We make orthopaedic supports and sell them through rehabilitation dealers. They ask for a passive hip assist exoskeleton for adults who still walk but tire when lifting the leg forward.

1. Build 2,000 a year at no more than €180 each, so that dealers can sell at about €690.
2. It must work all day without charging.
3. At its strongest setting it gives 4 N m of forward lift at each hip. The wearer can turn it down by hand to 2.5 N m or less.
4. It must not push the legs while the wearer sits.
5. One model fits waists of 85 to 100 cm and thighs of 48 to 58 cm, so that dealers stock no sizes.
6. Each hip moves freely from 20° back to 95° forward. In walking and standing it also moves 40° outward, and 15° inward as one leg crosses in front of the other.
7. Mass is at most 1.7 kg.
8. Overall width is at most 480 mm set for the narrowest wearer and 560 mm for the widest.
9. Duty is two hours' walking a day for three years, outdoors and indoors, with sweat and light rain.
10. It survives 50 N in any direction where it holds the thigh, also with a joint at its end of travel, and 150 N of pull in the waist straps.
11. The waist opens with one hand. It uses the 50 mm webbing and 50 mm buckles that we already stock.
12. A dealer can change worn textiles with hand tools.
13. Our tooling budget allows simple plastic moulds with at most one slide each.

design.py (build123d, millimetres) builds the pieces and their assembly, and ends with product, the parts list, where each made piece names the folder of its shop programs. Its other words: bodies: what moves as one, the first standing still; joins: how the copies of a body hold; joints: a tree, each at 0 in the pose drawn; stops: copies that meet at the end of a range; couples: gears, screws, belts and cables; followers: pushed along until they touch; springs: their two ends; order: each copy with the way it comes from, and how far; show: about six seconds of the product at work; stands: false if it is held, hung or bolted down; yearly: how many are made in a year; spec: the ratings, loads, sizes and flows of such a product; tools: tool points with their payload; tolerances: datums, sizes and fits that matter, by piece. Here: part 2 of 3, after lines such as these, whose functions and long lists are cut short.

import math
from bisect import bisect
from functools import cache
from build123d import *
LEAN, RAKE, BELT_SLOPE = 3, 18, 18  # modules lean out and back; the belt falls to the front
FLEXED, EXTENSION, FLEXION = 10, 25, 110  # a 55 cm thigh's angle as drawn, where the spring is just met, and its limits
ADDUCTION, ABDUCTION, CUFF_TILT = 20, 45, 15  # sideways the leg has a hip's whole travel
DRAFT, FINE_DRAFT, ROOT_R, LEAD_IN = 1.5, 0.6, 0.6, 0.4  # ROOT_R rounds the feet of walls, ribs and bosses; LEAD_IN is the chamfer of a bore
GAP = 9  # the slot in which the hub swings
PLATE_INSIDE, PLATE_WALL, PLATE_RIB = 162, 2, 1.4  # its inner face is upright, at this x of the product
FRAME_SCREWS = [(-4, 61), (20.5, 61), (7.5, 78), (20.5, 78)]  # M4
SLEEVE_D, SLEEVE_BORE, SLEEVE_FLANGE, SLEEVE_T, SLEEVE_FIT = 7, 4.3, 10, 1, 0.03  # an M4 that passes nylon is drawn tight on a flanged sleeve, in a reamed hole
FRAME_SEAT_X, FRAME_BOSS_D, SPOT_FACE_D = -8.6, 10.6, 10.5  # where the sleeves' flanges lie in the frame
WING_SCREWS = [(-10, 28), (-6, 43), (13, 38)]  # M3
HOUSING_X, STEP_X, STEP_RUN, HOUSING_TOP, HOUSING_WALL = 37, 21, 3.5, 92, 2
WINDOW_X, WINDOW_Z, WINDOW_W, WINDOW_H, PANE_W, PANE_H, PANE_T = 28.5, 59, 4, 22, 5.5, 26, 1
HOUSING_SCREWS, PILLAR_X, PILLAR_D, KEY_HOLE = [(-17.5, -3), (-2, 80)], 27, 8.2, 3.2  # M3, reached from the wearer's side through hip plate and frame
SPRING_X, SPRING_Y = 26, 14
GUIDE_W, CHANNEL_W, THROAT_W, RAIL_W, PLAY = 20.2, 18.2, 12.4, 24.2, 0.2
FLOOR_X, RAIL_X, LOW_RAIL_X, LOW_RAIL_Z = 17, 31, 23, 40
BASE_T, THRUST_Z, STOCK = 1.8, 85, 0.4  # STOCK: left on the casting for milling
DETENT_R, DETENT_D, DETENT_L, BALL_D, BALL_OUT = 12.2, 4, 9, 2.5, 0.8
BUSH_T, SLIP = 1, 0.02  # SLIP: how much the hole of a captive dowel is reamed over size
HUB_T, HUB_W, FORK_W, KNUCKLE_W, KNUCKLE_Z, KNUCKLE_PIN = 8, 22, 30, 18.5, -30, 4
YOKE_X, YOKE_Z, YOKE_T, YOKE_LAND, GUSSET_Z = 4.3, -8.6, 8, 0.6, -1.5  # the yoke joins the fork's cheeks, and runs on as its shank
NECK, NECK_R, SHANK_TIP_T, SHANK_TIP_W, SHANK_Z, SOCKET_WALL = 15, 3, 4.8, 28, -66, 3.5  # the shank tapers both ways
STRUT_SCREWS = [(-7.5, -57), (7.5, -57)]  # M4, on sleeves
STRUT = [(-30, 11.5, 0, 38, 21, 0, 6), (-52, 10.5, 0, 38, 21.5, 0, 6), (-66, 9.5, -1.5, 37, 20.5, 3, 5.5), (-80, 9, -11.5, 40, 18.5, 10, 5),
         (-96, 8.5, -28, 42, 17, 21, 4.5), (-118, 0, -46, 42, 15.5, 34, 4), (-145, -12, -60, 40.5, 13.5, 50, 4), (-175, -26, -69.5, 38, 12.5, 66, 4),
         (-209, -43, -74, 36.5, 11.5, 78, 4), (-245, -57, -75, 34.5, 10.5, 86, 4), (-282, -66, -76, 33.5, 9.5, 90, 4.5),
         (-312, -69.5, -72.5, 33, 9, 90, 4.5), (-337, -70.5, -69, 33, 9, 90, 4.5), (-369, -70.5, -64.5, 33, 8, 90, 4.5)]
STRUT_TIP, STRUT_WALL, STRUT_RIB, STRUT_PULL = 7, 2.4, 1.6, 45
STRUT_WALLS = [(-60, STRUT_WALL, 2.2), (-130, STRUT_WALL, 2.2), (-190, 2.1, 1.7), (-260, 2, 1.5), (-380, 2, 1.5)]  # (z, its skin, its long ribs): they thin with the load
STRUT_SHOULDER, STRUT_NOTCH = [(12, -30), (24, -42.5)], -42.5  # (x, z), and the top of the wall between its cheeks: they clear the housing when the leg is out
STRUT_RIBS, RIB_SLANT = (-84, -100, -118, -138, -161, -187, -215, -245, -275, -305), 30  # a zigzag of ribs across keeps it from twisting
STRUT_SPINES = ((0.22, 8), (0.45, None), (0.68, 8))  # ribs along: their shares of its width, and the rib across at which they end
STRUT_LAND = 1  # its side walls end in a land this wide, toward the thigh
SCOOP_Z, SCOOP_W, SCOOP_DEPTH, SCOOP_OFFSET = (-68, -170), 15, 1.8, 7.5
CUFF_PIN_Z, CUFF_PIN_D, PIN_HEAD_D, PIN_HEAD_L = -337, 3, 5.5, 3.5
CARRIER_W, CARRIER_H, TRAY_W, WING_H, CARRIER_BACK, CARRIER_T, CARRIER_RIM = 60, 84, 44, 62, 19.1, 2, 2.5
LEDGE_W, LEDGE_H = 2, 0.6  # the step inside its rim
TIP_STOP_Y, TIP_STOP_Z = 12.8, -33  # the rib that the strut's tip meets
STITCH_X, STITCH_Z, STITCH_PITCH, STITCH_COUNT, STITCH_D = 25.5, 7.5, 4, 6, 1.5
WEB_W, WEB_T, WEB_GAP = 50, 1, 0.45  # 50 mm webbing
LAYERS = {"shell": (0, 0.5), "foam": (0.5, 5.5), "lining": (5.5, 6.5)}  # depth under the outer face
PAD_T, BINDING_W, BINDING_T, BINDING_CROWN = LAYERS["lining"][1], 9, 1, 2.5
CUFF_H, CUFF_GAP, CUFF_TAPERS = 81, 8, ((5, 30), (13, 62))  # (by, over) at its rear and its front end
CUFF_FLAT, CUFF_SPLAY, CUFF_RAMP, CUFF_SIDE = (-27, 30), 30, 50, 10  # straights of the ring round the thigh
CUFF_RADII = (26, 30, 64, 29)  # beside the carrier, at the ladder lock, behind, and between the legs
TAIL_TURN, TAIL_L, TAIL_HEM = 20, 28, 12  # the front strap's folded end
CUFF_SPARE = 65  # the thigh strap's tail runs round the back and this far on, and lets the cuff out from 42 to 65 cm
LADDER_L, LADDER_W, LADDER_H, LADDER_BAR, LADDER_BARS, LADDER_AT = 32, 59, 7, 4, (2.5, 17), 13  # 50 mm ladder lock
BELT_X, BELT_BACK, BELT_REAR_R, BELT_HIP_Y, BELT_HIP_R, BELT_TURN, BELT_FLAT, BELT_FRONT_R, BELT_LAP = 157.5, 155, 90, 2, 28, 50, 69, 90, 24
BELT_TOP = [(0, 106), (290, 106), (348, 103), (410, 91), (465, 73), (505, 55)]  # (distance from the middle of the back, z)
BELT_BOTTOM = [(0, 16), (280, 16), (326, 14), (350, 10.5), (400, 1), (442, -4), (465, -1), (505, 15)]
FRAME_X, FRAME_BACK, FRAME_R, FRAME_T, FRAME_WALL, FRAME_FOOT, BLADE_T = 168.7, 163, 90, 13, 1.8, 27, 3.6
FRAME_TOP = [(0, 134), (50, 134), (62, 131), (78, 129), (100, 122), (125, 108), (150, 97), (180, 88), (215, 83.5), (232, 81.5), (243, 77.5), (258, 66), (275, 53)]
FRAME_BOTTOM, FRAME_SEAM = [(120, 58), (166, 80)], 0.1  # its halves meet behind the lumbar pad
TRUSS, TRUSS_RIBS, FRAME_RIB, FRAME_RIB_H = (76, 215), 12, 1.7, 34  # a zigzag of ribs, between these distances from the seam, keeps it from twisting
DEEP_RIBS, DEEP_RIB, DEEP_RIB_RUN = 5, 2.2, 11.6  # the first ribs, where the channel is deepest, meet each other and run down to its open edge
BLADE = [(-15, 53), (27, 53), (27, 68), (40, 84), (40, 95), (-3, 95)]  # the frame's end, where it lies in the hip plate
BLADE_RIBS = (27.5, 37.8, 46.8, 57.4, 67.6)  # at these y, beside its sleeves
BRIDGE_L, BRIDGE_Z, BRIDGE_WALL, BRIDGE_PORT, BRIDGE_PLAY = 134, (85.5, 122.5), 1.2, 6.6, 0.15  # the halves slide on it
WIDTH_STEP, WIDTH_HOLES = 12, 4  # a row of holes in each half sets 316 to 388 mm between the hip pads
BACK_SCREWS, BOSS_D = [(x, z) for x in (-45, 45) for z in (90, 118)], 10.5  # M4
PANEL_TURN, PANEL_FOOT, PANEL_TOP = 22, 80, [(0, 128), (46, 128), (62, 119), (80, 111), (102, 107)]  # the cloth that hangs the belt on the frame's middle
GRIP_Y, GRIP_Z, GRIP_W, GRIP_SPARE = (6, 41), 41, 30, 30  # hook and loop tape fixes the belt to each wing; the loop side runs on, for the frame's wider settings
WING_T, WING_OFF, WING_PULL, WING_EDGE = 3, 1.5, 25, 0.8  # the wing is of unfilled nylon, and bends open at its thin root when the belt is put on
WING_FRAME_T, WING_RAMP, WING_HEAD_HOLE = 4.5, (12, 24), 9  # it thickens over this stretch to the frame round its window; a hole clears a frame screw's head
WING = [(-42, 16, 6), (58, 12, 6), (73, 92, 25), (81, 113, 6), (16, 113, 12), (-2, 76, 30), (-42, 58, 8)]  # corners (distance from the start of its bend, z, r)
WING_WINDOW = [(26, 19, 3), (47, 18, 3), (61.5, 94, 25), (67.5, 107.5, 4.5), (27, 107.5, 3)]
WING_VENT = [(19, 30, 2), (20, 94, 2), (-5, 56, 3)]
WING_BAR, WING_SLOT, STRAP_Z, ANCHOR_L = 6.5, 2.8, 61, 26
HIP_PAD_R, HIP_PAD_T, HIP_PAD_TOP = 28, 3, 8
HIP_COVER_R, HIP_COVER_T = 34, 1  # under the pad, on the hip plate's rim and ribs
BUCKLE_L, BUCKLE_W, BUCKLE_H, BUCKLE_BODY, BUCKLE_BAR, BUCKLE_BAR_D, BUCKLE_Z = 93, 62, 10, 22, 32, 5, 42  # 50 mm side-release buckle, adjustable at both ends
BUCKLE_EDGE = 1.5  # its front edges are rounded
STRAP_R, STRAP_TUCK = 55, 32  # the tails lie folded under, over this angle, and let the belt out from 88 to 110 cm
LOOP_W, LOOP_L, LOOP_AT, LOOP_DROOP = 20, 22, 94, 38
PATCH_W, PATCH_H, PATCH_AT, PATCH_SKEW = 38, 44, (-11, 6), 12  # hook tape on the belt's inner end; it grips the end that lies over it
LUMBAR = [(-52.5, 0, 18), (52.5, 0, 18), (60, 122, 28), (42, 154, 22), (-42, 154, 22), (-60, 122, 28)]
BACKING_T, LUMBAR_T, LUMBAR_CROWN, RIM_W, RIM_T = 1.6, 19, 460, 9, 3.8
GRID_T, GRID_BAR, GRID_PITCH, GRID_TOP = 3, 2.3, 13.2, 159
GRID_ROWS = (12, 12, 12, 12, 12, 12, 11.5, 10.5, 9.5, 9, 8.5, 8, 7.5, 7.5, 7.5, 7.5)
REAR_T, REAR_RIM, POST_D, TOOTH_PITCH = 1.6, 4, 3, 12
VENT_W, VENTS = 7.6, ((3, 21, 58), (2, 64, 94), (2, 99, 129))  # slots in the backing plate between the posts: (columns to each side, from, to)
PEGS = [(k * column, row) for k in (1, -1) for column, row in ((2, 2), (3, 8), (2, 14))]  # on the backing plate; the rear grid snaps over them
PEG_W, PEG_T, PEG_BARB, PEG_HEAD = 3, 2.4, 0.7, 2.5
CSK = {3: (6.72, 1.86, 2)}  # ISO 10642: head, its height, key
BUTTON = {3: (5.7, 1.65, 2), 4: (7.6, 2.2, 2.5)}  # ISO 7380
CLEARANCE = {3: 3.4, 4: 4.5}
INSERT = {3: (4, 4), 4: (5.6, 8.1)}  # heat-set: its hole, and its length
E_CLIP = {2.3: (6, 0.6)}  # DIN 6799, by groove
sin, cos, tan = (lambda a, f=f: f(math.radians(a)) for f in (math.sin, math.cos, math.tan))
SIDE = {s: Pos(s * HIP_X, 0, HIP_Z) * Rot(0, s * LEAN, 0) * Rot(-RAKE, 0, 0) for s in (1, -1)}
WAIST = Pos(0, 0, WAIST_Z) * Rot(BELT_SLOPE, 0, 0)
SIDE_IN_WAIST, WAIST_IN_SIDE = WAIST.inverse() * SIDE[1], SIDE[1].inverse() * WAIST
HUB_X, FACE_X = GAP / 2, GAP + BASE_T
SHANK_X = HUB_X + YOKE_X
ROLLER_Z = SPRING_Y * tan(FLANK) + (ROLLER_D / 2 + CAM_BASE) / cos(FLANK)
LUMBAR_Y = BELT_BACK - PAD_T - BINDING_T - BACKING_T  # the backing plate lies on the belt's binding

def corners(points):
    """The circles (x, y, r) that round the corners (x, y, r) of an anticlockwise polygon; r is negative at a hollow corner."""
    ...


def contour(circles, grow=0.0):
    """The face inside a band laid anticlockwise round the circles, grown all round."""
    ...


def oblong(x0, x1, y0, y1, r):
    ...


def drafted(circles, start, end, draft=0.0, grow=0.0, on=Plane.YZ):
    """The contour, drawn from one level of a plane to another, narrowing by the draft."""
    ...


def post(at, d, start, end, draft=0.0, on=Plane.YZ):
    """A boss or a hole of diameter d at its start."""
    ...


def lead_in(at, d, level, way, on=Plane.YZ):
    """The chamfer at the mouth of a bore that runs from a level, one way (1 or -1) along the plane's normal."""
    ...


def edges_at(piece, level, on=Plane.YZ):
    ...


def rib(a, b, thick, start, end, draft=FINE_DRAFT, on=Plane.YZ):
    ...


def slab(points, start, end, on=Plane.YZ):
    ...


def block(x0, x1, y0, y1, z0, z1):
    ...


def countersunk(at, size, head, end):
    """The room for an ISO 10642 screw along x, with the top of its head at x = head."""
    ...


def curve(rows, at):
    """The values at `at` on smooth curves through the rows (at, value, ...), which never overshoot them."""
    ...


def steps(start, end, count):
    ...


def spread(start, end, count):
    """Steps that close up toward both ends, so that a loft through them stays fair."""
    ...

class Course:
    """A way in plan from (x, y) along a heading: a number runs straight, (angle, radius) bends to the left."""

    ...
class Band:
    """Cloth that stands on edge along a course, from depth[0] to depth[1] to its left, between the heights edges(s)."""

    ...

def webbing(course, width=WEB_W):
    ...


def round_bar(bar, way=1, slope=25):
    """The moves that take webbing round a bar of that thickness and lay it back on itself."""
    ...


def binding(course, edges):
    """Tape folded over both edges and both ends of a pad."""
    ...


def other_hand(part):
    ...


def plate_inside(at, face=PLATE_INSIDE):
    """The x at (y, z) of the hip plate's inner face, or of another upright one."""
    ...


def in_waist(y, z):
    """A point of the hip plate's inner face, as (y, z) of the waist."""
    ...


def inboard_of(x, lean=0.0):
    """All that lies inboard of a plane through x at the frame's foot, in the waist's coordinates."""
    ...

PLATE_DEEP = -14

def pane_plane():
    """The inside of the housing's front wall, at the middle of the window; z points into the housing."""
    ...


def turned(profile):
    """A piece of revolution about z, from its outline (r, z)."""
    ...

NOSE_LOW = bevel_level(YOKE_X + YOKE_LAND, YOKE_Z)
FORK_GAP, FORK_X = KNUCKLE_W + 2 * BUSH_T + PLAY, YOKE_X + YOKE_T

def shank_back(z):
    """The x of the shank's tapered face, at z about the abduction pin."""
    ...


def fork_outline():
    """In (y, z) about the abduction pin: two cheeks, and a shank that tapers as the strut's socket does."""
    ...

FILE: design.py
def fork_side():
    """In (x, z): cheeks that are round about the pin and widen by a gusset to the yoke, and the shank."""
    t, end = HUB_T / 2, SHANK_Z - KNUCKLE_Z
    with BuildSketch() as side:
        Polygon((-t, 0), (-t, -NECK), (YOKE_X, -NECK), (YOKE_X, end), (shank_back(end), end), (FORK_X, -NECK),
                (FORK_X, GUSSET_Z - (FORK_X - t) * tan(ABDUCTION)), (t, GUSSET_Z), (t, 0), align=None)
        fillet(side.vertices().sort_by_distance((YOKE_X, -NECK, 0))[0], NECK_R)
        Circle(t)
    return side.sketch


def make_fork():
    k = FORK_GAP / 2
    with BuildPart() as fork:
        add(drafted(fork_outline(), -HUB_T, FORK_X + 1))
        extrude(Plane.XZ * fork_side(), FORK_W, both=True, mode=Mode.INTERSECT)
        add(block(-HUB_T, YOKE_X, -k, k, -NECK - 2 * NECK_R, 0), mode=Mode.SUBTRACT)  # the tongue swings between the cheeks
        add(Rot(0, ABDUCTION, 0) * block(0, FORK_W, -k, k, NOSE_LOW, HUB_T), mode=Mode.SUBTRACT)  # the yoke's bevel
        add([post((0, 0), KNUCKLE_PIN + SLIP, -FORK_W, FORK_W, on=Plane.XZ), lead_in((0, 0), KNUCKLE_PIN, -FORK_W / 2, 1, Plane.XZ)], mode=Mode.SUBTRACT)  # the strut's cheeks shut the pin in
        add([post((y, z - KNUCKLE_Z), 4, 0, FORK_X) for y, z in STRUT_SCREWS], mode=Mode.SUBTRACT)  # M4
    return fork.part


# ---- Strut
PULL = Vector(cos(STRUT_PULL), -sin(STRUT_PULL), 0)  # its mould opens between outboard and forward
ACROSS = Vector(sin(STRUT_PULL), cos(STRUT_PULL), 0)
STRUT_TOP, STRUT_LOW = STRUT[0][0], STRUT[-1][0]
CUFF_PIN = (*curve(STRUT, CUFF_PIN_Z)[:2], CUFF_PIN_Z)


def strut_row(z):
    """Centre, width, thickness, twist and fullness at z; the tip is rounded off."""
    x, y, width, thick, twist, full = curve(STRUT, max(z, STRUT_LOW))
    if z < STRUT_LOW:
        f = math.sqrt(max(1 - ((STRUT_LOW - z) / STRUT_TIP) ** 2, 0))
        y, width, thick = y + (STRUT_LOW - z) * tan(RAKE - FLEXED), width - 2 * STRUT_TIP * (1 - f), thick * f
    return Vector(x, y, z), width, thick, twist, full


def strut_slope(z, way):
    """How far its centre line runs along a level direction for each millimetre that it rises."""
    return (strut_row(z + 4)[0] - strut_row(z - 4)[0]).dot(way) / 8


def strut_arc(z, start, end, count, inset=0.0):
    """Points along the section at z, closer where it bends, between those whose normals lie at these angles from the broad outer face's."""
    centre, width, thick, twist, full = strut_row(z)
    a, b = thick / 2 - inset, width / 2 - inset * math.hypot(1, strut_slope(z, Vector(sin(twist), cos(twist))))
    root = lambda v: math.copysign(abs(v) ** (1 / (full - 1)), v)
    polar = lambda n: n + (math.degrees(math.atan2(root(b * round(sin(n), 9)), root(a * round(cos(n), 9)))) - n + 180) % 360 - 180
    on = lambda t: Vector(a * cos(t), b * sin(t)) / (abs(cos(t)) ** full + abs(sin(t)) ** full) ** (1 / full)
    return [centre + on(t).rotate(Axis.Z, -twist) for t in steps(polar(start), polar(end), count)]


def strut_section(z):
    """The outer and the inner half, which meet in the middle of the narrow edges."""
    return Wire([Edge.make_spline(strut_arc(z, a, a + 180, 16), parameters=list(range(17))) for a in (-90, 90)])


STRUT_LEVELS = spread(STRUT_TOP, STRUT_LOW, 40)
TIP_LEVELS = [STRUT_LOW - STRUT_TIP * sin(a) for a in steps(0, 81, 7)]


@cache
def strut_body():
    return Solid.make_loft([strut_section(z) for z in STRUT_LEVELS]).fuse(Solid.make_loft([strut_section(z) for z in TIP_LEVELS]))


def scoop(grow=0.0):
    """The lens-shaped groove in the outer face, at the twist."""
    rims = []
    for t in steps(0, 1, 10):
        centre, width, thick, twist, full = strut_row(SCOOP_Z[0] + (SCOOP_Z[1] - SCOOP_Z[0]) * t)
        floor, half = thick / 2 + 0.8 - (SCOOP_DEPTH + 0.8) * sin(180 * t) - grow, SCOOP_W / 2 + grow + 3
        a, low, b = (centre + Vector(floor + rise, SCOOP_OFFSET + y).rotate(Axis.Z, -twist) for rise, y in ((4.5 + grow, -half), (0, 0), (4.5 + grow, half)))
        rims.append(Wire([Edge.make_spline([a, low, b]), Edge.make_line(b, a)]))
    return Solid.make_loft(rims)


@cache
def strut_hollow():
    # Open toward the thigh, between three long ribs and slanted ones across
    def roof_at(z):
        facing = strut_row(z)[3] - STRUT_PULL
        return strut_arc(z, facing - 86, facing + 86, 14, curve(STRUT_WALLS, z)[0])

    def spine(z, share):
        roof, half = roof_at(z), curve(STRUT_WALLS, z)[1] / 2 * math.hypot(1, strut_slope(z, ACROSS))
        middle = roof[0] + (roof[-1] - roof[0]) * share
        return Wire.make_polygon([middle + PULL * p + ACROSS * k * (half + p * tan(FINE_DRAFT)) for p, k in ((20, -1), (20, 1), (-45, 1), (-45, -1))])

    def side(z, eave, k):
        """From the roof's edge down the side wall, across its land, and on out of the strut."""
        facing, down, out = strut_row(z)[3] - STRUT_PULL, ACROSS * (k * tan(2)) - PULL, ACROSS * k
        skin = [((p - eave).dot(out + PULL * tan(2)), (eave - p).dot(PULL)) for p in strut_arc(z, facing + 90 * k, facing + 180 * k, 24)]
        lip = eave + down * curve(skin, STRUT_LAND)[0]
        clear = lip + out * 1.6 * STRUT_LAND
        return [eave, lip, clear, clear + down * ((clear - strut_row(z)[0]).dot(PULL) + 26)]

    def section(z):
        roof = roof_at(z)
        path = side(z, roof[-1], 1) + side(z, roof[0], -1)[::-1]
        return Wire([Edge.make_spline(roof, parameters=list(range(15))), *(Edge.make_line(a, b) for a, b in zip(path, path[1:]))])

    def wall(z, slant, thick):
        on = Plane(strut_row(z)[0], x_dir=ACROSS, z_dir=PULL)
        return rib((-40, -40 * tan(slant)), (40, 40 * tan(slant)), thick + 2 * 24 * tan(FINE_DRAFT), 24, -32, on=on)

    first, last = SHANK_Z - 1.8, STRUT_LOW - 3
    hollow = Solid.make_loft([section(z) for z in spread(first, last, 30)])
    slants = [RIB_SLANT * (-1) ** k - math.degrees(math.atan(strut_slope(z, ACROSS))) for k, z in enumerate(STRUT_RIBS)]
    walls = [wall(z, slant, STRUT_RIB) for z, slant in zip(STRUT_RIBS, slants)]
    for share, end in STRUT_SPINES:
        along = Solid.make_loft([spine(z, share) for z in spread(first + 1, last - 1, 24)])
        walls.append(along.split(Plane(strut_row(STRUT_RIBS[end])[0], z_dir=Vector(0, 0, 1) - ACROSS * tan(slants[end]))) if end else along)
    return hollow.cut(wall(first, 0, STRUT_WALL), wall(last, 0, 3), wall(CUFF_PIN_Z, 0, CUFF_PIN_D + 2.8), *walls, scoop(STRUT_WALL))


STRUT_SEAT_X = SHANK_X - SOCKET_WALL


def strut_socket():
    """What the mould's slide forms from above: the room between the cheeks, the fork's socket with its lead-in, a channel for the screws' heads, and the shoulder."""
    seat, top, floor, play = KNUCKLE_Z - NECK, STRUT_TOP + 1, SHANK_Z - 0.5, PLAY / 2
    mouth, draft = NECK_R - LEAD_IN, tan(FINE_DRAFT)  # the lead-in clears the fillet at the fork's neck
    side = lambda z: FORK_W / 2 + play + (z - seat) * (draft if z > seat else (FORK_W - SHANK_TIP_W) / 2 / (seat - SHANK_Z))
    back = lambda z: HUB_X + shank_back(z - KNUCKLE_Z) + play
    level = lambda z, x0, x1, ledge=0: Plane.XY.offset(z) * Wire.make_polygon([(x, k * (side(z) - ledge)) for x, k in ((x0, -1), (x1, -1), (x1, 1), (x0, 1))])
    pocket = lambda *levels: Solid.make_loft([level(*at) for at in levels], True)
    shoulder = [(STRUT_SHOULDER[0][0] - 1, top), *STRUT_SHOULDER, (STRUT_SHOULDER[1][0], top)]
    return [pocket((top, -4, 18.8), (seat, -4, 18.5)), pocket((top, 17, 25), (STRUT_NOTCH, 17, 25)),
            pocket(*((z, x, back(z)) for z, x in ((seat, SHANK_X - mouth), (seat - mouth, SHANK_X), (floor, SHANK_X)))),
            pocket((seat, SHANK_X + 1, 18.5, SOCKET_WALL), (floor, SHANK_X + 1, 17, SOCKET_WALL)),
            pocket(*((z, -4, STRUT_SEAT_X + (z - STRUT_SCREWS[0][1]) * draft) for z in (seat, floor))), slab(shoulder, -25, 25, Plane.XZ)]


@cache
def strut_moulding():
    with BuildPart() as strut:
        add(strut_body())
        add(scoop(), mode=Mode.SUBTRACT)
        add(strut_hollow(), mode=Mode.SUBTRACT)
        add(strut_socket(), mode=Mode.SUBTRACT)
    return strut.part


@cache
def make_strut_left():
    with BuildPart() as strut:
        add(strut_moulding())
        add([hole for p in STRUT_SCREWS for hole in (post(p, SLEEVE_D, 0, SHANK_X + 1), lead_in(p, SLEEVE_D, STRUT_SEAT_X, 1))], mode=Mode.SUBTRACT)
        add(post(CUFF_PIN[1:], CUFF_PIN_D + 0.1, CUFF_PIN[0] - 20, CUFF_PIN[0] + 20), mode=Mode.SUBTRACT)
    return strut.part


def make_strut_right():
    return other_hand(make_strut_left())


# ---- Cuff
@cache
def carrier_moulding():
    x, z, wing, tip, on = TRAY_W / 2, CARRIER_H / 2, CARRIER_W / 2, WING_H / 2, Plane.XZ
    half = [(x, -z, 7), (x, 8.5 - z, 0.5), (wing, 2 - tip, 3), (wing, tip - 2, 3), (x, z - 8.5, 0.5), (x, z, 7)]
    back, floor, grip = -CARRIER_BACK, CARRIER_T - CARRIER_BACK, strut_row(CUFF_PIN_Z)[1] / 2 + 0.25
    with BuildPart() as carrier:
        tray = oblong(-x, x, -z, z, 7)
        add(drafted(tray, floor - 1, 6, FINE_DRAFT, -0.1, on))
        add(drafted(tray, floor - 1, 7, -FINE_DRAFT, -CARRIER_RIM - 0.3, on), mode=Mode.SUBTRACT)
        add([rib((k * (grip + 0.8), h), (k * (x - 1.2), h), 1.7, floor - 1, 2, on=on) for k in (1, -1) for h in (2.9, -2.9)])  # they centre the strut
        low = -floor - 1
        ridge = [(low + 3, z + 3, 0.5), (low, z + 3, 0.5), (low, z - 9, 6), (-4.5, 6, 6)]  # the cheeks rise to the pin
        cheek = corners(ridge + [(y, -h, r) for y, h, r in ridge[::-1]])
        add(drafted(cheek, -wing, wing), mode=Mode.INTERSECT)
        add(drafted(corners(half + [(-a, -b, r) for a, b, r in half]), back, floor, DRAFT, on=on))
        ledge = drafted(tray, floor - 1, floor + LEDGE_H, grow=-1, on=on)
        add(ledge - drafted(tray, floor - 1, floor + LEDGE_H, -DRAFT, -CARRIER_RIM - LEDGE_W, on))
        add(rib((-10, TIP_STOP_Z), (10, TIP_STOP_Z), 1.6, floor - 1, -TIP_STOP_Y, on=on))
        for k in (1, -1):  # gussets beside the pin's ends
            ramp = slab([(k * (x - 1), -floor + 1), (k * (wing - 0.5), -floor + 1), (k * (wing - 0.5), -floor - 3), (k * (x - 1), 2)], -8, 8, Plane.XY)
            add([rib((k * (x - 1), h), (k * (wing - 1.6), h), 1.7, floor - 1, 2, on=on) & ramp for h in (4.3, -4.3)])
        stitches = [(a * STITCH_X, b * (STITCH_Z + k * STITCH_PITCH)) for a in (1, -1) for b in (1, -1) for k in range(STITCH_COUNT)]
        add([post(p, STITCH_D, back - 1, floor + 1, on=on) for p in stitches], mode=Mode.SUBTRACT)
    return carrier.part


def make_cuff_carrier():
    with BuildPart() as carrier:
        add(carrier_moulding())
        add(post((0, 0), CUFF_PIN_D + 0.05, -CARRIER_W, CARRIER_W), mode=Mode.SUBTRACT)
    return carrier.part


PIN_GRIP = TRAY_W / 2 - 0.2


def cuff_pin_profile():
    r, groove, clip, head, end = (CUFF_PIN_D - 0.02) / 2, 2.3 / 2, -PIN_GRIP - E_CLIP[2.3][1] - 0.05, PIN_HEAD_D / 2, PIN_GRIP + PIN_HEAD_L
    return [(r - 0.4, -end), (r, 0.4 - end), (r, clip), (groove, clip), (groove, -PIN_GRIP), (r, -PIN_GRIP), (r, PIN_GRIP), (head, PIN_GRIP), (head, end - 0.5), (head - 0.5, end)]


def make_cuff_pin():
    outline = cuff_pin_profile()
    return turned([(0, outline[0][1]), *outline, (0, outline[-1][1])])


CUFF_Y = CARRIER_BACK + WEB_T
CUFF_FRONT = Course(CUFF_FLAT[0], CUFF_Y, 0, [CUFF_FLAT[1] - CUFF_FLAT[0], (CUFF_SPLAY, CUFF_RADII[0]), CUFF_RAMP])
CUFF_OUTER = [(90 - CUFF_SPLAY, CUFF_RADII[1]), CUFF_SIDE, (90, CUFF_RADII[2])]


def cuff_course():
    """The pad's outer face, from its free end round the back of the thigh to the front."""
    start = CUFF_FRONT.at(CUFF_FRONT.length)
    outer = Course(*start, CUFF_OUTER)
    x, y, _ = outer.at(outer.length)
    back, inner = x - CUFF_RADII[2] - CUFF_FLAT[0] + CUFF_RADII[3], y - CUFF_RADII[2] - CUFF_RADII[3] - CUFF_Y
    return Course(*start, [*CUFF_OUTER, back, (90, CUFF_RADII[2]), inner, (90, CUFF_RADII[3]), CUFF_FLAT[1] - CUFF_FLAT[0], (CUFF_SPLAY, CUFF_RADII[0]), CUFF_RAMP - CUFF_GAP])


CUFF = cuff_course()


def cuff_edges(s):
    high = CUFF_H / 2 - sum(by * max(1 - at / over, 0) ** 2 for (by, over), at in zip(CUFF_TAPERS, (s, CUFF.length - s)))
    return -high, high


def cuff_layer(name):
    return Band(CUFF, cuff_edges, LAYERS[name])


def make_cuff_shell():
    return cuff_layer("shell").part()


def make_cuff_foam():
    return cuff_layer("foam").part()


def make_cuff_lining():
    return cuff_layer("lining").part()


def make_cuff_binding():
    return binding(CUFF, cuff_edges)


def cuff_front_strap():
    """From its folded end, under the carrier, round the ladder lock's first bar."""
    h, fold, r = WEB_T / 2, 1.5 * WEB_T, CUFF_RADII[3] + WEB_T / 2
    way_out = Course(CUFF_FLAT[0], CUFF_Y - h, 180, [(-TAIL_TURN, r), TAIL_L, (180, fold), TAIL_HEM])
    x, y, heading = way_out.at(way_out.length)
    wider = BINDING_T / (1 - cos(CUFF_SPLAY))  # it rides up over the binding
    loop, bar, splay = round_bar(LADDER_BAR, -1), LADDER_AT + LADDER_BARS[0] - wider * sin(CUFF_SPLAY), CUFF_RADII[0] + h + wider
    return webbing(Course(x, y, heading + 180, [TAIL_HEM, (-180, fold), TAIL_L, (TAIL_TURN, r), CUFF_FLAT[1] - CUFF_FLAT[0], (CUFF_SPLAY, splay), bar,
                                                *loop, bar - reach(loop), (-CUFF_SPLAY / 2, splay + WEB_T + WEB_GAP)]))


def reach(moves):
    """How far back from its bar a loop has closed."""
    loop = Course(0, 0, 0, moves)
    return -loop.at(loop.length)[0]

def cuff_thigh_strap():
    """Sewn on between the legs; it passes behind the thigh and is drawn tight through the ladder lock."""
    h, legs, over = WEB_T / 2, CUFF.legs, CUFF_RADII[2] + 1.5 * WEB_T + WEB_GAP
    x, y, heading = CUFF.at(legs[5][0] + legs[5][1], -h)
    loop, bar, corner = round_bar(LADDER_BAR), CUFF_RAMP - LADDER_AT - LADDER_BARS[1], CUFF_RADII[1] + h + BINDING_T
    return webbing(Course(x, y, heading + 180, [legs[5][1], (-90, CUFF_RADII[2] + h), legs[3][1], (-90, CUFF_RADII[2] + h + BINDING_T), CUFF_SIDE - BINDING_T,
                                                (CUFF_SPLAY - 90, corner), bar, *loop, bar - reach(loop), (90 - CUFF_SPLAY, corner + WEB_T + WEB_GAP),
                                                CUFF_SIDE - BINDING_T, (90, over + BINDING_T), legs[3][1], (CUFF_SPARE, over)]))


def make_cuff_front_strap():
    return cuff_front_strap().part()


def make_thigh_strap():
    return cuff_thigh_strap().part()


def make_ladder_lock():
    """x along the strap, y away from the pad, z across."""
    middle, inner = WEB_T + LADDER_BAR / 2, WEB_W / 2 + 0.7
    with BuildPart() as lock:
        for k in (1, -1):
            add(drafted([(middle, middle, middle), (LADDER_L - middle, middle + 0.5, middle + 0.5)], k * inner, k * LADDER_W / 2, on=Plane.XY))
        add(drafted(oblong(-0.5, LADDER_L + 0.5, -LADDER_W / 2 - 0.1, LADDER_W / 2 + 0.1, 5), 1, -LADDER_H - 1, on=Plane.XZ), mode=Mode.INTERSECT)
        add([post((x, middle), LADDER_BAR, -inner - 1, inner + 1, on=Plane.XY) for x in LADDER_BARS])
        add(drafted(oblong(LADDER_L - 4.5, LADDER_L - 1, 2 * WEB_T + WEB_GAP, LADDER_H - 1, 1), -inner - 1, inner + 1, on=Plane.XY))
    return lock.part


# ---- Rear frame
FRAME = Course(0, FRAME_BACK, 0, [FRAME_X - FRAME_R, (-90, FRAME_R), FRAME_TOP[-1][0] - FRAME_X + FRAME_R - math.pi / 2 * FRAME_R])


def frame_half_width(z):
    return FRAME_T / 2 - (z - FRAME_FOOT) * tan(FINE_DRAFT)


@cache
def frame_arch(wall=0.0):
    """The left half's outside, or with a wall the room in it, before its lower edge and its seam are cut."""
    def section(s):
        top, foot = curve(FRAME_TOP, s)[0], FRAME_FOOT - 10
        a, b = frame_half_width(foot), frame_half_width(top)
        return contour(corners([(-a, foot, 3), (a, foot, 3), (b, top, 4), (-b, top, 5)]), -wall).outer_wire()

    return FRAME.swept(section, step=5.5)


def under_frame():
    """All that lies below the frame's lower edge."""
    edge = [*(in_waist(*p) for p in ((-45, BLADE[0][1]), *BLADE[1:3])), *FRAME_BOTTOM, (220, FRAME_BOTTOM[-1][1])]
    return slab([(-30, edge[0][1]), *edge, (220, -20), (-30, -20)], -40, 230)


def past_seam():
    x = lambda z: FRAME_SEAM + (z - FRAME_BOTTOM[-1][1]) * tan(FINE_DRAFT)
    return slab([(x(70), 70), (x(140), 140), (-10, 140), (-10, 70)], -200, -100, Plane.XZ)


@cache
def frame_hollow():
    """The frame is a channel, open below; its end has a thick inner wall for the sleeves' flanges."""
    hollow, joints = frame_arch(FRAME_WALL), steps(*TRUSS, TRUSS_RIBS - 1)
    reach, ribs = (FRAME_T - FRAME_WALL) / 2 - 0.8, []
    for k, s in enumerate(joints):
        run = DEEP_RIB_RUN / 2 if k < DEEP_RIBS else reach
        top, (a, b) = curve(FRAME_TOP, s - run)[0], (FRAME.at(s + end * run, end * reach * (-1) ** k)[:2] for end in (-1, 1))
        thick, foot = (DEEP_RIB, FRAME_BOTTOM[0][1]) if k < DEEP_RIBS else (FRAME_RIB, top - FRAME_RIB_H - FRAME_WALL)
        ribs.append(rib(a, b, thick, top, foot, 0.5, Plane.XY))
    for y in BLADE_RIBS:
        top = curve(FRAME_TOP, FRAME.length + FRAME.at(FRAME.length)[1] - y)[0]
        ribs.append(rib((FRAME_X - 9, y), (FRAME_X + 9, y), FRAME_RIB + 0.2, top, FRAME_FOOT, 0.5, Plane.XY))
    blade = slab([(0, 0), (68, 0), (69.5, 130), (0, 130)], 150, 200) & inboard_of(FRAME_X - FRAME_T / 2 + BLADE_T, FINE_DRAFT)
    return hollow[0].fuse(*hollow[1:]).cut(blade, past_seam(), *ribs)


@cache
def frame_moulding():
    with BuildPart() as half:
        add(frame_arch())
        add(frame_hollow(), mode=Mode.SUBTRACT)
        add([under_frame(), past_seam()], mode=Mode.SUBTRACT)
    return half.part


def frame_wall_y(z):
    return FRAME_BACK - frame_half_width(z)


WIDTH_ROWS = [(x - k * WIDTH_STEP, z) for x, z in BACK_SCREWS if x > 0 for k in range(WIDTH_HOLES)]


def back_hole(at):
    return post(at, CLEARANCE[4], 9 - FRAME_BACK, -9 - FRAME_BACK, on=Plane.XZ)


@cache
def make_rear_frame_left():
    with BuildPart() as frame:
        add(frame_moulding())
        add([SIDE_IN_WAIST * post(p, d, PLATE_DEEP, end) for p in FRAME_SCREWS for d, end in ((SPOT_FACE_D, FRAME_SEAT_X), (SLEEVE_D, GAP))], mode=Mode.SUBTRACT)
        add(SIDE_IN_WAIST * post(HOUSING_SCREWS[1], KEY_HOLE, PLATE_DEEP, GAP), mode=Mode.SUBTRACT)
        add([back_hole(p) for p in WIDTH_ROWS], mode=Mode.SUBTRACT)
    return frame.part


def make_rear_frame_right():
    return other_hand(make_rear_frame_left())


def bridge_section():
    """In (y, z): the outline, which tapers as the frame's channel does, and three voids; the screws pass the outer two."""
    def cell(low, high, inset, r):
        side = lambda z: frame_half_width(z) - FRAME_WALL - BRIDGE_PLAY - inset
        return corners([(FRAME_BACK + k * side(z), z, r) for k, z in ((-1, low), (1, low), (1, high), (-1, high))])

    (low, high), t = BRIDGE_Z, BRIDGE_WALL
    levels = ((low + t, low + t + BRIDGE_PORT), (low + 2 * t + BRIDGE_PORT, high - 2 * t - BRIDGE_PORT), (high - t - BRIDGE_PORT, high - t))
    return cell(low, high, 0, 1.5), [cell(a, b, t, 0.6) for a, b in levels]


def make_frame_bridge():
    outline, voids = bridge_section()
    with BuildPart() as bridge:
        with BuildSketch(Plane.YZ):
            add(contour(outline))
            add([contour(void) for void in voids], mode=Mode.SUBTRACT)
        extrude(amount=BRIDGE_L / 2, both=True)
        add([back_hole(p) for p in BACK_SCREWS], mode=Mode.SUBTRACT)
    return bridge.part


# ---- Belt
def belt_course():
    """The belt's outer face, from the end that lies on top, round the back, to the end that lies under it."""
    side, lap = BELT_BACK - BELT_REAR_R - BELT_HIP_Y, (PAD_T + 2 * BINDING_T + WEB_T + 0.05) / cos(BELT_TURN)
    half = lambda flat: [BELT_X - BELT_REAR_R, (90, BELT_REAR_R), side, (BELT_TURN, BELT_HIP_R), flat, (90 - BELT_TURN, BELT_FRONT_R)]
    end = lambda moves: (lambda c: c.at(c.length))(Course(0, BELT_BACK, 180, moves))
    outer, inner = half(BELT_FLAT), half(BELT_FLAT - lap)
    (x, y, _), (x_in, _, _) = end(outer), end(inner)
    course = Course(-BELT_LAP, y, 0, [BELT_LAP - x, *outer[:0:-1], 2 * outer[0], *inner[1:], BELT_LAP - x_in])
    return course, course.legs[6][0] + outer[0], y


BELT, BELT_MIDDLE, BELT_FRONT = belt_course()


def belt_edges(s):
    return curve(BELT_BOTTOM, abs(s - BELT_MIDDLE))[0], curve(BELT_TOP, abs(s - BELT_MIDDLE))[0]


def belt_layer(name):
    return Band(BELT, belt_edges, LAYERS[name], [(BELT_MIDDLE - x, z, BOSS_D) for x, z in BACK_SCREWS if z < BELT_TOP[0][1]])


def make_belt_shell():
    return belt_layer("shell").part()


def make_belt_foam():
    return belt_layer("foam").part()


def make_belt_lining():
    return belt_layer("lining").part()


def make_belt_binding():
    return binding(BELT, belt_edges)


def belt_panel():
    """Sewn to the binding; it lies between belt and frame, on the backing plate's four bosses."""
    bend, half = (PANEL_TURN, BELT_REAR_R), BELT_X - BELT_REAR_R + math.radians(PANEL_TURN) * BELT_REAR_R
    course = Course(*BELT.at(BELT_MIDDLE - half), [bend, 2 * (BELT_X - BELT_REAR_R), bend])
    return Band(course, lambda s: (PANEL_FOOT, curve(PANEL_TOP, abs(s - half))[0]), (-BINDING_T - WEB_T, -BINDING_T), [(half - x, z, BOSS_D) for x, z in BACK_SCREWS])


def make_belt_panel():
    return belt_panel().part()


def inner_loop():
    """x away from the lining, y up."""
    loop = round_bar(5, slope=18)
    return webbing(Course(WEB_T / 2, 0, -90, [8, (90 - LOOP_DROOP, 2), LOOP_L - 3, *loop, LOOP_L - reach(loop) - 4]), LOOP_W)


def make_inner_loop():
    return inner_loop().part()


def make_hook_patch():
    with BuildPart() as patch:
        with BuildSketch():
            RectangleRounded(PATCH_W, PATCH_H, 1)
        extrude(amount=WEB_T)
    return patch.part


# ---- Belt wings, straps and buckle
WING_BACK, WING_MID = 50, WING_OFF + WING_FRAME_T / 2
WING_COURSE = Course(BELT_X, BELT_HIP_Y + WING_BACK, -90, [WING_BACK, (-BELT_TURN, BELT_HIP_R), 90])
WING_VIEW = Plane((0, 0, 0), x_dir=(sin(WING_PULL), cos(WING_PULL), 0), z_dir=(cos(WING_PULL), -sin(WING_PULL), 0))
WING_SLANT = math.degrees(math.atan2(WING[2][0] - WING[1][0], WING[2][1] - WING[1][1]))
BAR_S = WING[1][0] + (STRAP_Z - WING[1][1]) * tan(WING_SLANT) - WING_BAR / cos(WING_SLANT)


def wing_cut(points, draft):
    """A prism along the wing's pull, through corners on its middle face."""
    seen = [(Vector(*WING_COURSE.at(WING_BACK + s, WING_MID)[:2]).dot(WING_VIEW.x_dir), z, r) for s, z, r in points]
    return drafted(corners(seen[::-1]), 110, 155, draft, 25 * tan(draft), WING_VIEW)


def wing_slot():
    half = WEB_W / 2 + 1.2
    return [(BAR_S + a * cos(WING_SLANT) + b * sin(WING_SLANT), STRAP_Z - a * sin(WING_SLANT) + b * cos(WING_SLANT), 1.1)
            for a, b in ((-WING_SLOT, -half), (0, -half), (0, half), (-WING_SLOT, half))]


@cache
def wing_moulding():
    def section(s):
        t = min(max((s - WING_BACK - WING_RAMP[0]) / (WING_RAMP[1] - WING_RAMP[0]), 0), 1)
        out = WING_OFF + WING_T + (WING_FRAME_T - WING_T) * t * t * (3 - 2 * t)
        return Wire.make_polygon([(WING_OFF, 0), (out, 0), (out, 125), (WING_OFF, 125)])

    with BuildPart() as wing:
        add(WING_COURSE.swept(section, step=2))
        add(wing_cut(WING, FINE_DRAFT), mode=Mode.INTERSECT)
        add([wing_cut(p, -FINE_DRAFT) for p in (WING_WINDOW, wing_slot())], mode=Mode.SUBTRACT)
        outer = [e for face in wing.faces() if face.normal_at().dot(WING_VIEW.z_dir) > 0.5 for e in face.edges()]
        fillet([e for e in outer if outer.count(e) == 1], WING_EDGE)
        add(wing_cut(WING_VENT, -FINE_DRAFT), mode=Mode.SUBTRACT)
    return wing.part


def wing_screw_head(at):
    return plate_inside(at) - WING_T + 0.25


@cache
def make_belt_wing_left():
    with BuildPart() as wing:
        add(wing_moulding())
        add([SIDE_IN_WAIST * countersunk(p, 3, wing_screw_head(p), 0) for p in WING_SCREWS], mode=Mode.SUBTRACT)
        add(SIDE_IN_WAIST * post(FRAME_SCREWS[0], WING_HEAD_HOLE, PLATE_DEEP - 2, 0), mode=Mode.SUBTRACT)
    return wing.part


def make_belt_wing_right():
    return other_hand(make_belt_wing_left())


GRIP_L = GRIP_Y[1] - GRIP_Y[0]


def grip_tape(moves, inside):
    """From its rear end, along the belt's outer face."""
    return Band(Course(BELT_X, GRIP_Y[1], -90, moves), lambda s: (-GRIP_W / 2, GRIP_W / 2), (inside, inside + WING_OFF / 2)).part()


def make_hook_tape():
    return grip_tape([GRIP_L], WING_OFF / 2)


def make_loop_tape():
    straight, bend = GRIP_Y[1] - BELT_HIP_Y, math.radians(BELT_TURN) * BELT_HIP_R
    return grip_tape([straight, (-BELT_TURN, BELT_HIP_R), GRIP_L + GRIP_SPARE - straight - bend], 0)


def anchor_loop():
    """Round the wing's front bar, whose flank slants as the mould opens; x along the strap from the slot's edge, y away from the belt."""
    h, r, skew, slope = (WING_FRAME_T + WEB_T) / 2, 1.5 * WEB_T, BELT_TURN - WING_PULL, 45
    wrap = [(skew - 90, r), (2 * h - 2 * r) / cos(skew), (-90 - skew, r)]
    start, over = (h - r) * tan(skew) + (r - WEB_T) / cos(skew), WING_BAR
    fall = (2 * h - WEB_T - WEB_GAP - 4 * r * (1 - cos(slope))) / sin(slope)
    closed = start - 2 * (h - r) * tan(skew) + over + 4 * r * sin(slope) + fall * cos(slope)
    return webbing(Course(closed + ANCHOR_L, -h, 180, [closed + ANCHOR_L - start, *wrap, over, (-slope, 2 * r), fall, (slope, 2 * r), ANCHOR_L]))


def make_anchor_loop():
    return anchor_loop().part()


BUCKLE_Y, STRAP_START = BELT_FRONT - BINDING_T - PLAY, 20


def waist_strap():
    """From the anchor loop to the buckle, round its bar, and back as a tail."""
    x, y, heading = WING_COURSE.at(WING_BACK + BAR_S + STRAP_START, WING_OFF + 1.5 * WEB_T + WEB_GAP)
    turn, loop = 90 - BELT_TURN, round_bar(BUCKLE_BAR_D)
    flat = (y - BUCKLE_Y + WEB_T / 2 - STRAP_R * (1 - cos(turn))) / sin(turn)
    bar = x - flat * cos(turn) - STRAP_R * sin(turn) - BUCKLE_BAR
    layer, fold = STRAP_R + WEB_T + WEB_GAP, 1.5 * WEB_T
    lift = math.degrees(math.acos(1 - fold / 4))
    tail = [bar - reach(loop), (-lift, 4), (lift, 4), (turn, layer + 2 * fold), flat - 8 * sin(lift), (180, fold), flat - 8 * sin(lift), (-STRAP_TUCK, layer)]
    course = Course(x, y, heading, [flat, (-turn, STRAP_R), bar, *loop, *tail])
    # The webbing is straight, and hot-cut to length; it is drawn as it lies, warped where it climbs to the wing
    rise = [(0, BUCKLE_Z), (BUCKLE_L / 2 - 4, BUCKLE_Z), (BUCKLE_L / 2 + 10, BUCKLE_Z + 4.5), (x, STRAP_Z - STRAP_START * tan(WING_SLANT))]
    return Band(course, lambda s: [curve(rise, course.at(s)[0])[0] + k * WEB_W / 2 for k in (-1, 1)])


@cache
def make_waist_strap_left():
    return waist_strap().part()


def make_waist_strap_right():
    return other_hand(make_waist_strap_left())


def buckle_end():
    """The ladder that takes a strap, at +x; the buckle's back lies on z = 0."""
    x1, inner = BUCKLE_L / 2, WEB_W / 2 + 1
    with BuildPart() as end:
        add(drafted(oblong(BUCKLE_BODY - 8, x1, -BUCKLE_W / 2, BUCKLE_W / 2, 6), 0, BUCKLE_H, on=Plane.XY))
        add(slab([(BUCKLE_BODY + 8, BUCKLE_H), (x1 + 1, BUCKLE_H - 3), (x1 + 1, BUCKLE_H + 1), (BUCKLE_BODY + 8, BUCKLE_H + 1)], -40, 40, Plane.XZ), mode=Mode.SUBTRACT)
        ridge = Vector(BUCKLE_BODY + 8, 0, BUCKLE_H)
        fillet([e for e in end.edges() if e.bounding_box().min.Z > BUCKLE_H / 2 and e.center() != ridge], BUCKLE_EDGE)
        add([block(0, BUCKLE_BODY + 0.05, -40, 40, -1, 11), block(BUCKLE_BODY + 2, x1 - 3, -inner, inner, -1, 11),
             block(x1 - 4, x1 + 1, -inner, inner, -1, 2 * WEB_T + WEB_GAP + 0.3)], mode=Mode.SUBTRACT)
        add(post((BUCKLE_BAR, WEB_T + BUCKLE_BAR_D / 2), BUCKLE_BAR_D, -inner - 1, inner + 1, on=Plane.XZ))
    return end.part


def make_buckle_socket():
    x, y = BUCKLE_BODY, BUCKLE_W / 2
    half = [(-x - 8, -y, 2), (-16, -y, 2), (-12, 9 - y, 4), (6, 9 - y, 4), (10, -y, 2), (x + 8, -y, 2)]
    with BuildPart() as socket:
        add(drafted(corners(half + [(a, -b, r) for a, b, r in half[::-1]]), 0, BUCKLE_H, on=Plane.XY))
        fillet(edges_at(socket, BUCKLE_H, Plane.XY), BUCKLE_EDGE)
        add(block(-x - 0.05, x - 0.05, -40, 40, -1, 11), mode=Mode.INTERSECT)
        add([block(2 - x, x, 3.5 - y, y - 3.5, 1.8, BUCKLE_H - 1.8), block(-15, 9, -40, 40, 1.8, BUCKLE_H - 1.8)], mode=Mode.SUBTRACT)
        add(Rot(0, 0, 180) * buckle_end())
    return socket.part


def make_buckle_plug():
    x, y = BUCKLE_BODY, BUCKLE_W / 2
    prong = [(x + 1, y - 8.5), (x + 1, y - 3.7), (8.8, y - 3.7), (8.8, y - 1), (0, y - 1.5), (-9, y - 4.5), (-17, y - 11), (-17, y - 14), (-4, y - 8.5)]
    with BuildPart() as plug:
        add(buckle_end())
        add([slab([(a, k * b) for a, b in prong], 2, BUCKLE_H - 2, Plane.XY) for k in (1, -1)] + [block(-12, x + 1, -3, 3, 2, BUCKLE_H - 2)])
    return plug.part


# ---- Lumbar pad
OUTLINE = corners(LUMBAR)
CROWN_Y = (LUMBAR[0][1] + LUMBAR[3][1]) / 2
ROWS = [GRID_TOP - sum(GRID_ROWS[:k]) for k in range(len(GRID_ROWS) + 1)]


def crown_z(y, depth=0.0):
    return LUMBAR_T - LUMBAR_CROWN + math.sqrt((LUMBAR_CROWN - depth) ** 2 - (y - CROWN_Y) ** 2)


def under_crown(depth):
    """All that lies behind the pad's curved face, by that depth."""
    a, top, b = ((y, crown_z(y, depth)) for y in (CROWN_Y - 125, CROWN_Y, CROWN_Y + 125))
    path = [b, (b[0], -40), (a[0], -40), a]
    side = Face(Wire([Edge.make_three_point_arc(a, top, b), *(Edge.make_line(p, q) for p, q in zip(path, path[1:]))]))
    return Solid.extrude(Plane.YZ.offset(-110) * side, (220, 0, 0))


def nodes(shift=0.0):
    """Where the bars cross, as (column, row, x, y)."""
    return [(c, row, c * GRID_PITCH, y) for row, y in enumerate(ROWS) for c in (k + (row / 2 + shift) % 1 for k in range(-5, 6))]


def grid(shift, inset, eyes=()):
    """Bars that leave diamonds, inside the outline less the inset; they lap into the rim. An eye takes the place of a diamond."""
    field, h, diamonds = contour(OUTLINE, -inset - 0.05), GRID_PITCH / 2, []
    for column, row, x, y in nodes(shift + 0.5):
        if (column, row) in eyes:
            diamonds.append(contour(oblong(x - PEG_W / 2 - 0.1, x + PEG_W / 2 + 0.1, y - PEG_T / 2 - 0.3, y + PEG_T / 2 + 0.3, 0.2)))
        elif 0 < row < len(ROWS) - 1:
            cell = Face(Wire.make_polygon([(x + h, y), (x, ROWS[row - 1]), (x - h, y), (x, ROWS[row + 1])]))
            hole = Face(cell.outer_wire().offset_2d(-GRID_BAR / 2, Kind.INTERSECTION)) & field
            diamonds += [f for f in (hole.faces() if hole else []) if f.area > 5]
    return Face(contour(OUTLINE, 1 - inset).outer_wire(), [f.outer_wire() for f in diamonds])


def lumbar_posts():
    field = contour(OUTLINE, -RIM_W - POST_D)
    return [(x, y) for _, row, x, y in nodes() if row % 2 and field.is_inside((x, y, 0))]


@cache
def make_lumbar_lattice():
    with BuildPart() as lattice:
        add(drafted(OUTLINE, 0, LUMBAR_T + 1, 1, -0.5, Plane.XY))
        add(drafted(OUTLINE, 0, LUMBAR_T + 1, -1, -RIM_W - 0.3, Plane.XY), mode=Mode.SUBTRACT)
        add(under_crown(0), mode=Mode.INTERSECT)
        fillet(max(lattice.faces(), key=lambda f: f.area * f.normal_at().Z).outer_wire().edges(), 3)
        add(extrude(grid(0, RIM_W), LUMBAR_T, dir=(0, 0, 1), mode=Mode.PRIVATE) & under_crown(RIM_T - GRID_T))
        add(under_crown(RIM_T), mode=Mode.SUBTRACT)
        add([post((x, y), POST_D - 0.4, crown_z(y, 2.4), 0, 0.5, Plane.XY) for x, y in lumbar_posts()])  # they stand on the backing plate and give as a cushion
    return lattice.part


@cache
def make_lumbar_underlay():
    """A second grid, half a diamond aside, so that the posts pass it."""
    with BuildPart() as underlay:
        add(drafted(OUTLINE, 0, REAR_T, DRAFT, 0.6, Plane.XY))
        add(drafted(OUTLINE, 0, REAR_T, -DRAFT, -REAR_RIM, Plane.XY), mode=Mode.SUBTRACT)
        extrude(grid(0.5, REAR_RIM + 0.2, PEGS), REAR_T, dir=(0, 0, 1))
        rim, teeth = contour(OUTLINE, -1.7).outer_wire(), []
        count, start = 2 * round(rim.length / TOOTH_PITCH / 2), rim.param_at_point((0, LUMBAR[0][1] + 1.7, 0))
        for t in ((start + (k + 0.5) / count) % 1 for k in range(count)):  # the zigzag that carries the lattice's rim
            at, way = rim @ t, rim % t
            levels = ((REAR_T - 0.5, TOOTH_PITCH - 2, 3.2), (crown_z(at.Y, RIM_T - 0.5), 1.6, 1.6))
            teeth.append(Solid.make_loft([Plane((at.X, at.Y, z), x_dir=way, z_dir=(0, 0, 1)) * Wire.make_rect(*size) for z, *size in levels], True))
        add(teeth)
        add(under_crown(RIM_T), mode=Mode.INTERSECT)
    return underlay.part


def boss_end(z):
    return LUMBAR_Y - frame_wall_y(z)


PEG_PLACES, PEG_NECK = [Pos(column * GRID_PITCH, ROWS[row]) for column, row in PEGS], REAR_T + 0.1


def peg_windows():
    """Under the barbs; the mould's steel reaches through them."""
    window = lambda k: drafted(oblong(*sorted((k * PEG_W / 2, k * (PEG_W / 2 + 1.6))), -PEG_T / 2 - 0.6, PEG_T / 2 + 0.6, 0.2), PEG_NECK, -BACKING_T - 1, -1, on=Plane.XY)
    return [at * window(k) for at in PEG_PLACES for k in (1, -1)]


@cache
def make_backing_plate():
    barbs = PEG_W + 2 * PEG_BARB
    levels = ((-0.5, barbs + 0.1, PEG_T + 0.1), (PEG_NECK + 0.5, barbs, PEG_T), (PEG_NECK + PEG_HEAD, PEG_W - 1, PEG_T - 0.8))
    peg = Solid.make_loft([Plane.XY.offset(z) * Wire.make_rect(*size) for z, *size in levels], True)
    vents = [oblong(c * GRID_PITCH - VENT_W / 2, c * GRID_PITCH + VENT_W / 2, *ends, 3) for side, *ends in VENTS for c in range(-side, side + 1)]
    hole, deep = INSERT[4]
    with BuildPart() as plate:
        add(drafted(OUTLINE, 0, -BACKING_T, DRAFT, -0.3, Plane.XY))
        add([post(p, BOSS_D, -1, -15, 1, Plane.XY) for p in BACK_SCREWS])
        fillet(plate.edges(Select.NEW), ROOT_R)
        add(slab([(0, boss_end(0)), (160, boss_end(160)), (160, -20), (0, -20)], -60, 60), mode=Mode.SUBTRACT)
        add([post(p, hole, boss_end(p[1]) + deep + 0.5, -20, on=Plane.XY) for p in BACK_SCREWS], mode=Mode.SUBTRACT)  # M4 inserts
        add([post(p, hole - 0.1, -8, -BACKING_T, 1, Plane.XY) for p in BACK_SCREWS], mode=Mode.SUBTRACT)
        add([at * peg for at in PEG_PLACES])
        add([*(drafted(vent, 1, -3, -DRAFT, on=Plane.XY) for vent in vents), *peg_windows()], mode=Mode.SUBTRACT)
    return plate.part


# ---- Standard parts
def with_socket(screw, key, top):
    with BuildPart() as part:
        add(screw)
        with BuildSketch(Plane.XY.offset(top)):
            RegularPolygon(key / 2, 6, major_radius=False)
        extrude(amount=-0.55 * key, mode=Mode.SUBTRACT)
    return part.part


def make_countersunk_screw(d, length):
    head, high, key = CSK[d]
    return with_socket(turned([(0, -length), (0.4 * d, -length), (d / 2, 0.1 * d - length), (d / 2, -high), (head / 2, 0), (0, 0)]), key, 0)


def make_button_screw(d, length):
    head, high, key = BUTTON[d]
    with BuildPart() as screw:
        with BuildSketch(Plane.XZ):
            with BuildLine():
                Polyline((0.2 * head, high), (0, high), (0, -length), (0.4 * d, -length), (d / 2, 0.1 * d - length), (d / 2, 0), (head / 2, 0), (head / 2, 0.15 * high))
                RadiusArc((head / 2, 0.15 * high), (0.2 * head, high), -0.55 * head)
            make_face()
        revolve()
    return with_socket(screw.part, key, high)


def make_ring(bore, outside, start, end):
    return turned([(bore / 2, start), (outside / 2, start), (outside / 2, end), (bore / 2, end)])


def make_bush(bore, outside, length, flange):
    r, out, end = bore / 2, outside / 2, BUSH_T - length
    return turned([(r, end), (out - 0.3, end), (out, end + 0.5), (out, 0), (flange / 2, 0), (flange / 2, BUSH_T), (r + 0.3, BUSH_T), (r, BUSH_T - 0.3)])


def make_dowel(d, length):
    return turned([(0, 0), (d / 2 - 0.2, 0), (d / 2, 0.6), (d / 2, length - 0.3), (d / 2 - 0.3, length), (0, length)])


def make_e_clip(groove):
    outside, thick = E_CLIP[groove]
    with BuildPart() as clip:
        with BuildSketch():
            Circle(outside / 2)
            Circle(groove / 2, mode=Mode.SUBTRACT)
            Polygon((0, -0.36 * groove), (outside, -0.75 * groove), (outside, 0.75 * groove), (0, 0.36 * groove), align=None, mode=Mode.SUBTRACT)
        extrude(amount=thick)
    return clip.part


def make_detent_body():
    r, mouth = DETENT_D / 2, BALL_D / 2
    with BuildPart() as body:
        add(turned([(0, -DETENT_L), (r - 0.3, -DETENT_L), (r, 0.3 - DETENT_L), (r, -0.3), (r - 0.3, 0),
                    (mouth - 0.01, 0), (mouth - 0.01, -0.15), (mouth + 0.05, -0.15), (mouth + 0.05, -5.5), (0, -5.5)]))
        with Locations((0, 0, -DETENT_L)):
            Box(2 * DETENT_D, 0.6, 1.4, mode=Mode.SUBTRACT)
    return body.part


def make_detent_ball():
    with BuildPart() as ball:
        with Locations((0, 0, BALL_OUT - BALL_D / 2)):
            Sphere(BALL_D / 2)
    return ball.part


# ---- Places; s is 1 on the wearer's left and -1 on the right
SIDES, HAND = (1, -1), {1: "left", -1: "right"}
OUT, IN, REAR, FRONT, UP, DOWN = (1, 0, 0), (-1, 0, 0), (0, 1, 0), (0, -1, 0), (0, 0, 1), (0, 0, -1)


def seat(s, at, axis=UP, across=None):
    """A piece's place on one side: its origin, its z and its x."""
    flip = lambda v: (s * v[0], v[1], v[2])
    return SIDE[s] * Plane(flip(at), x_dir=flip(across or (REAR if axis[0] else OUT)), z_dir=flip(axis)).location


def either(s, place):
    """A place on the left, or its mirror image for a piece that is symmetric in its own z."""
    on = Plane(place)
    flip = lambda v: Vector(s * v.X, v.Y, v.Z)
    return Plane(flip(on.origin), x_dir=flip(on.x_dir), z_dir=flip(on.z_dir) * s).location


def spot(s, at):
    return list(seat(s, at).position)


def way(s, axis):
    return list(Plane(seat(s, (0, 0, 0), axis)).z_dir)


def waist_way(*v):
    return list(Vector(*v).rotate(Axis.X, BELT_SLOPE))


CUFF_AT = {s: either(s, SIDE[1] * Pos(*CUFF_PIN) * Rot(RAKE - FLEXED, 0, 0)) for s in SIDES}
LADDER_ON_CUFF = CUFF_FRONT.place(CUFF_FRONT.length - CUFF_RAMP + LADDER_AT, -BINDING_T) * Rot(180, 0, 0)
ANCHOR_AT = WAIST * WING_COURSE.place(WING_BACK + BAR_S, WING_MID, STRAP_Z) * Rot(0, WING_SLANT, 0)
LOOP_PLACE = WAIST * BELT.place(BELT_MIDDLE - LOOP_AT, PAD_T + 0.15, BELT_TOP[0][1] - BINDING_W) * Rot(0, 0, 90) * Rot(90, 0, 0)
PANE_AT = SIDE[1] * pane_plane().location * Pos(0, 0, PANE_T / 2)
LUMBAR_AT = WAIST * Pos(0, LUMBAR_Y, 0) * Rot(90, 0, 0)
BUCKLE_AT = WAIST * Pos(0, BUCKLE_Y, BUCKLE_Z) * Rot(90, 0, 0)
PATCH_PLACE = WAIST * Pos(PATCH_AT[0], BELT.at(BELT.length, -BINDING_T)[1], PATCH_AT[1]) * Rot(90, 0, 0) * Rot(0, 0, -PATCH_SKEW)
HIP_COVER_AT = WAIST * Pos(PLATE_INSIDE - HIP_COVER_T / 2, *in_waist(0, 0)) * Plane.YZ.location
HIP_PAD_AT = HIP_COVER_AT * Pos(0, 0, -(HIP_COVER_T + HIP_PAD_T) / 2)
GRIP_AT = WAIST * Pos(0, 0, GRIP_Z)
DETENT_AT, ROLLER_AT, KNUCKLE_AT = (SPRING_X - DETENT_R, SPRING_Y, HOUSING_TOP), (SPRING_X, SPRING_Y, ROLLER_Z), (HUB_X, 0, KNUCKLE_Z)


def on_spring(z):
    return SPRING_X, SPRING_Y, z


def on_back(x, y, z):
    """Its z points to the rear."""
    return WAIST * Pos(x, y, z) * Rot(-90, 0, 0)


def one(s, name):
    return f"{name}-{1 if s > 0 else 2}"


def several(s, name, count):
    return [f"{name}-{k + 1 + count * (s < 0)}" for k in range(count)]


def handed(s, name):
    return f"{name} {HAND[s]}-1"


def made(name, material, finish, **more):
    return {name: {"folder": name.lower().replace(" ", "_"), "material": material, "finish": finish, **more}}


def pair(name, material, finish, **more):
    return {k: v for hand in HAND.values() for k, v in made(f"{name} {hand}", material, finish, **more).items()}


def thread(male, d, pitch, start, end):
    return {"male": male, "d": d, "pitch": pitch, "from": list(start), "to": list(end)}

def bush(size, grams):
    return {"bought": f"flanged plain bush {size}, plastic", "material": "filled pa6 with solid lubricant", "finish": "dark grey plastic", "grams": grams}


def dowel(d, length):
    return {"bought": f"hardened dowel pin {d} m6 x {length}, stainless C1, ISO 8734", "material": "hardened stainless steel 420", "finish": "ground steel", "grams": round(d * d * length * 0.0062, 2)}


def stainless(size):
    """A2, where sweat reaches."""
    return {"bought": size, "material": "stainless steel 304", "finish": "stainless steel"}


def chassis_threads(s):
    detent = (s * DETENT_AT[0], SPRING_Y)
    return [*(thread(False, 4, 0.7, (s * GAP, *p), (s * FLOOR_X, *p)) for p in FRAME_SCREWS), thread(False, 4, 0.7, (*detent, HOUSING_TOP), (*detent, THRUST_Z))]


WHITE, CHARCOAL, BLACK, CLOTH, GREY = "#f2f2f0 plastic", "#34363a plastic", "#1e1f22 plastic", "#141414 fabric", "#4a4d52 plastic"
DETENT, BUCKLE = "ball plunger M4 x 9, slot, steel, 4 to 9 N", "side-release buckle 50 mm, adjustable at both ends, acetal, black"
GRIP_TAPE = {"bought": "hook and loop tape 30 mm, hook side self-adhesive, by the metre", "material": "fabric", "finish": CLOTH}
WEBBING = {"bought": "polyester webbing 50 mm, by the metre", "material": "fabric", "finish": "#262626 fabric", "grams": 10}
LARGE_WASHER = {"bought": "thick washer DIN 7349 M3, 9 x 1, 200 HV, zinc steel", "material": "mild steel", "finish": "zinc steel", "grams": 0.44}
PIECES = {
    **pair("Rear frame", "PA6-GF30", GREY), **made("Frame bridge", "aluminium 6063-T6", "black anodised aluminium"),
    **pair("Hip plate", "PA6-GF30", CHARCOAL), **pair("Belt wing", "PA6", CHARCOAL), **made("Hip cover", "PC", BLACK), **made("Hip pad", "foam", CLOTH),
    **made("Backing plate", "PA6", BLACK), **made("Lumbar lattice", "TPU", GREY), **made("Lumbar underlay", "TPU", CHARCOAL),
    **made("Belt shell", "fabric", CLOTH), **made("Belt foam", "foam", CLOTH), **made("Belt lining", "fabric", CLOTH), **made("Belt panel", "fabric", CLOTH),
    **made("Inner loop", "fabric", "#2c2d30 fabric"), **made("Hook patch", "fabric", "#2c2d30 fabric"),
    **made("Anchor loop", "fabric", "#262626 fabric"), "Waist strap left": WEBBING, "Waist strap right": WEBBING,
    "Hook tape": {**GRIP_TAPE, "grams": 0.4}, "Loop tape": {**GRIP_TAPE, "grams": 0.6},
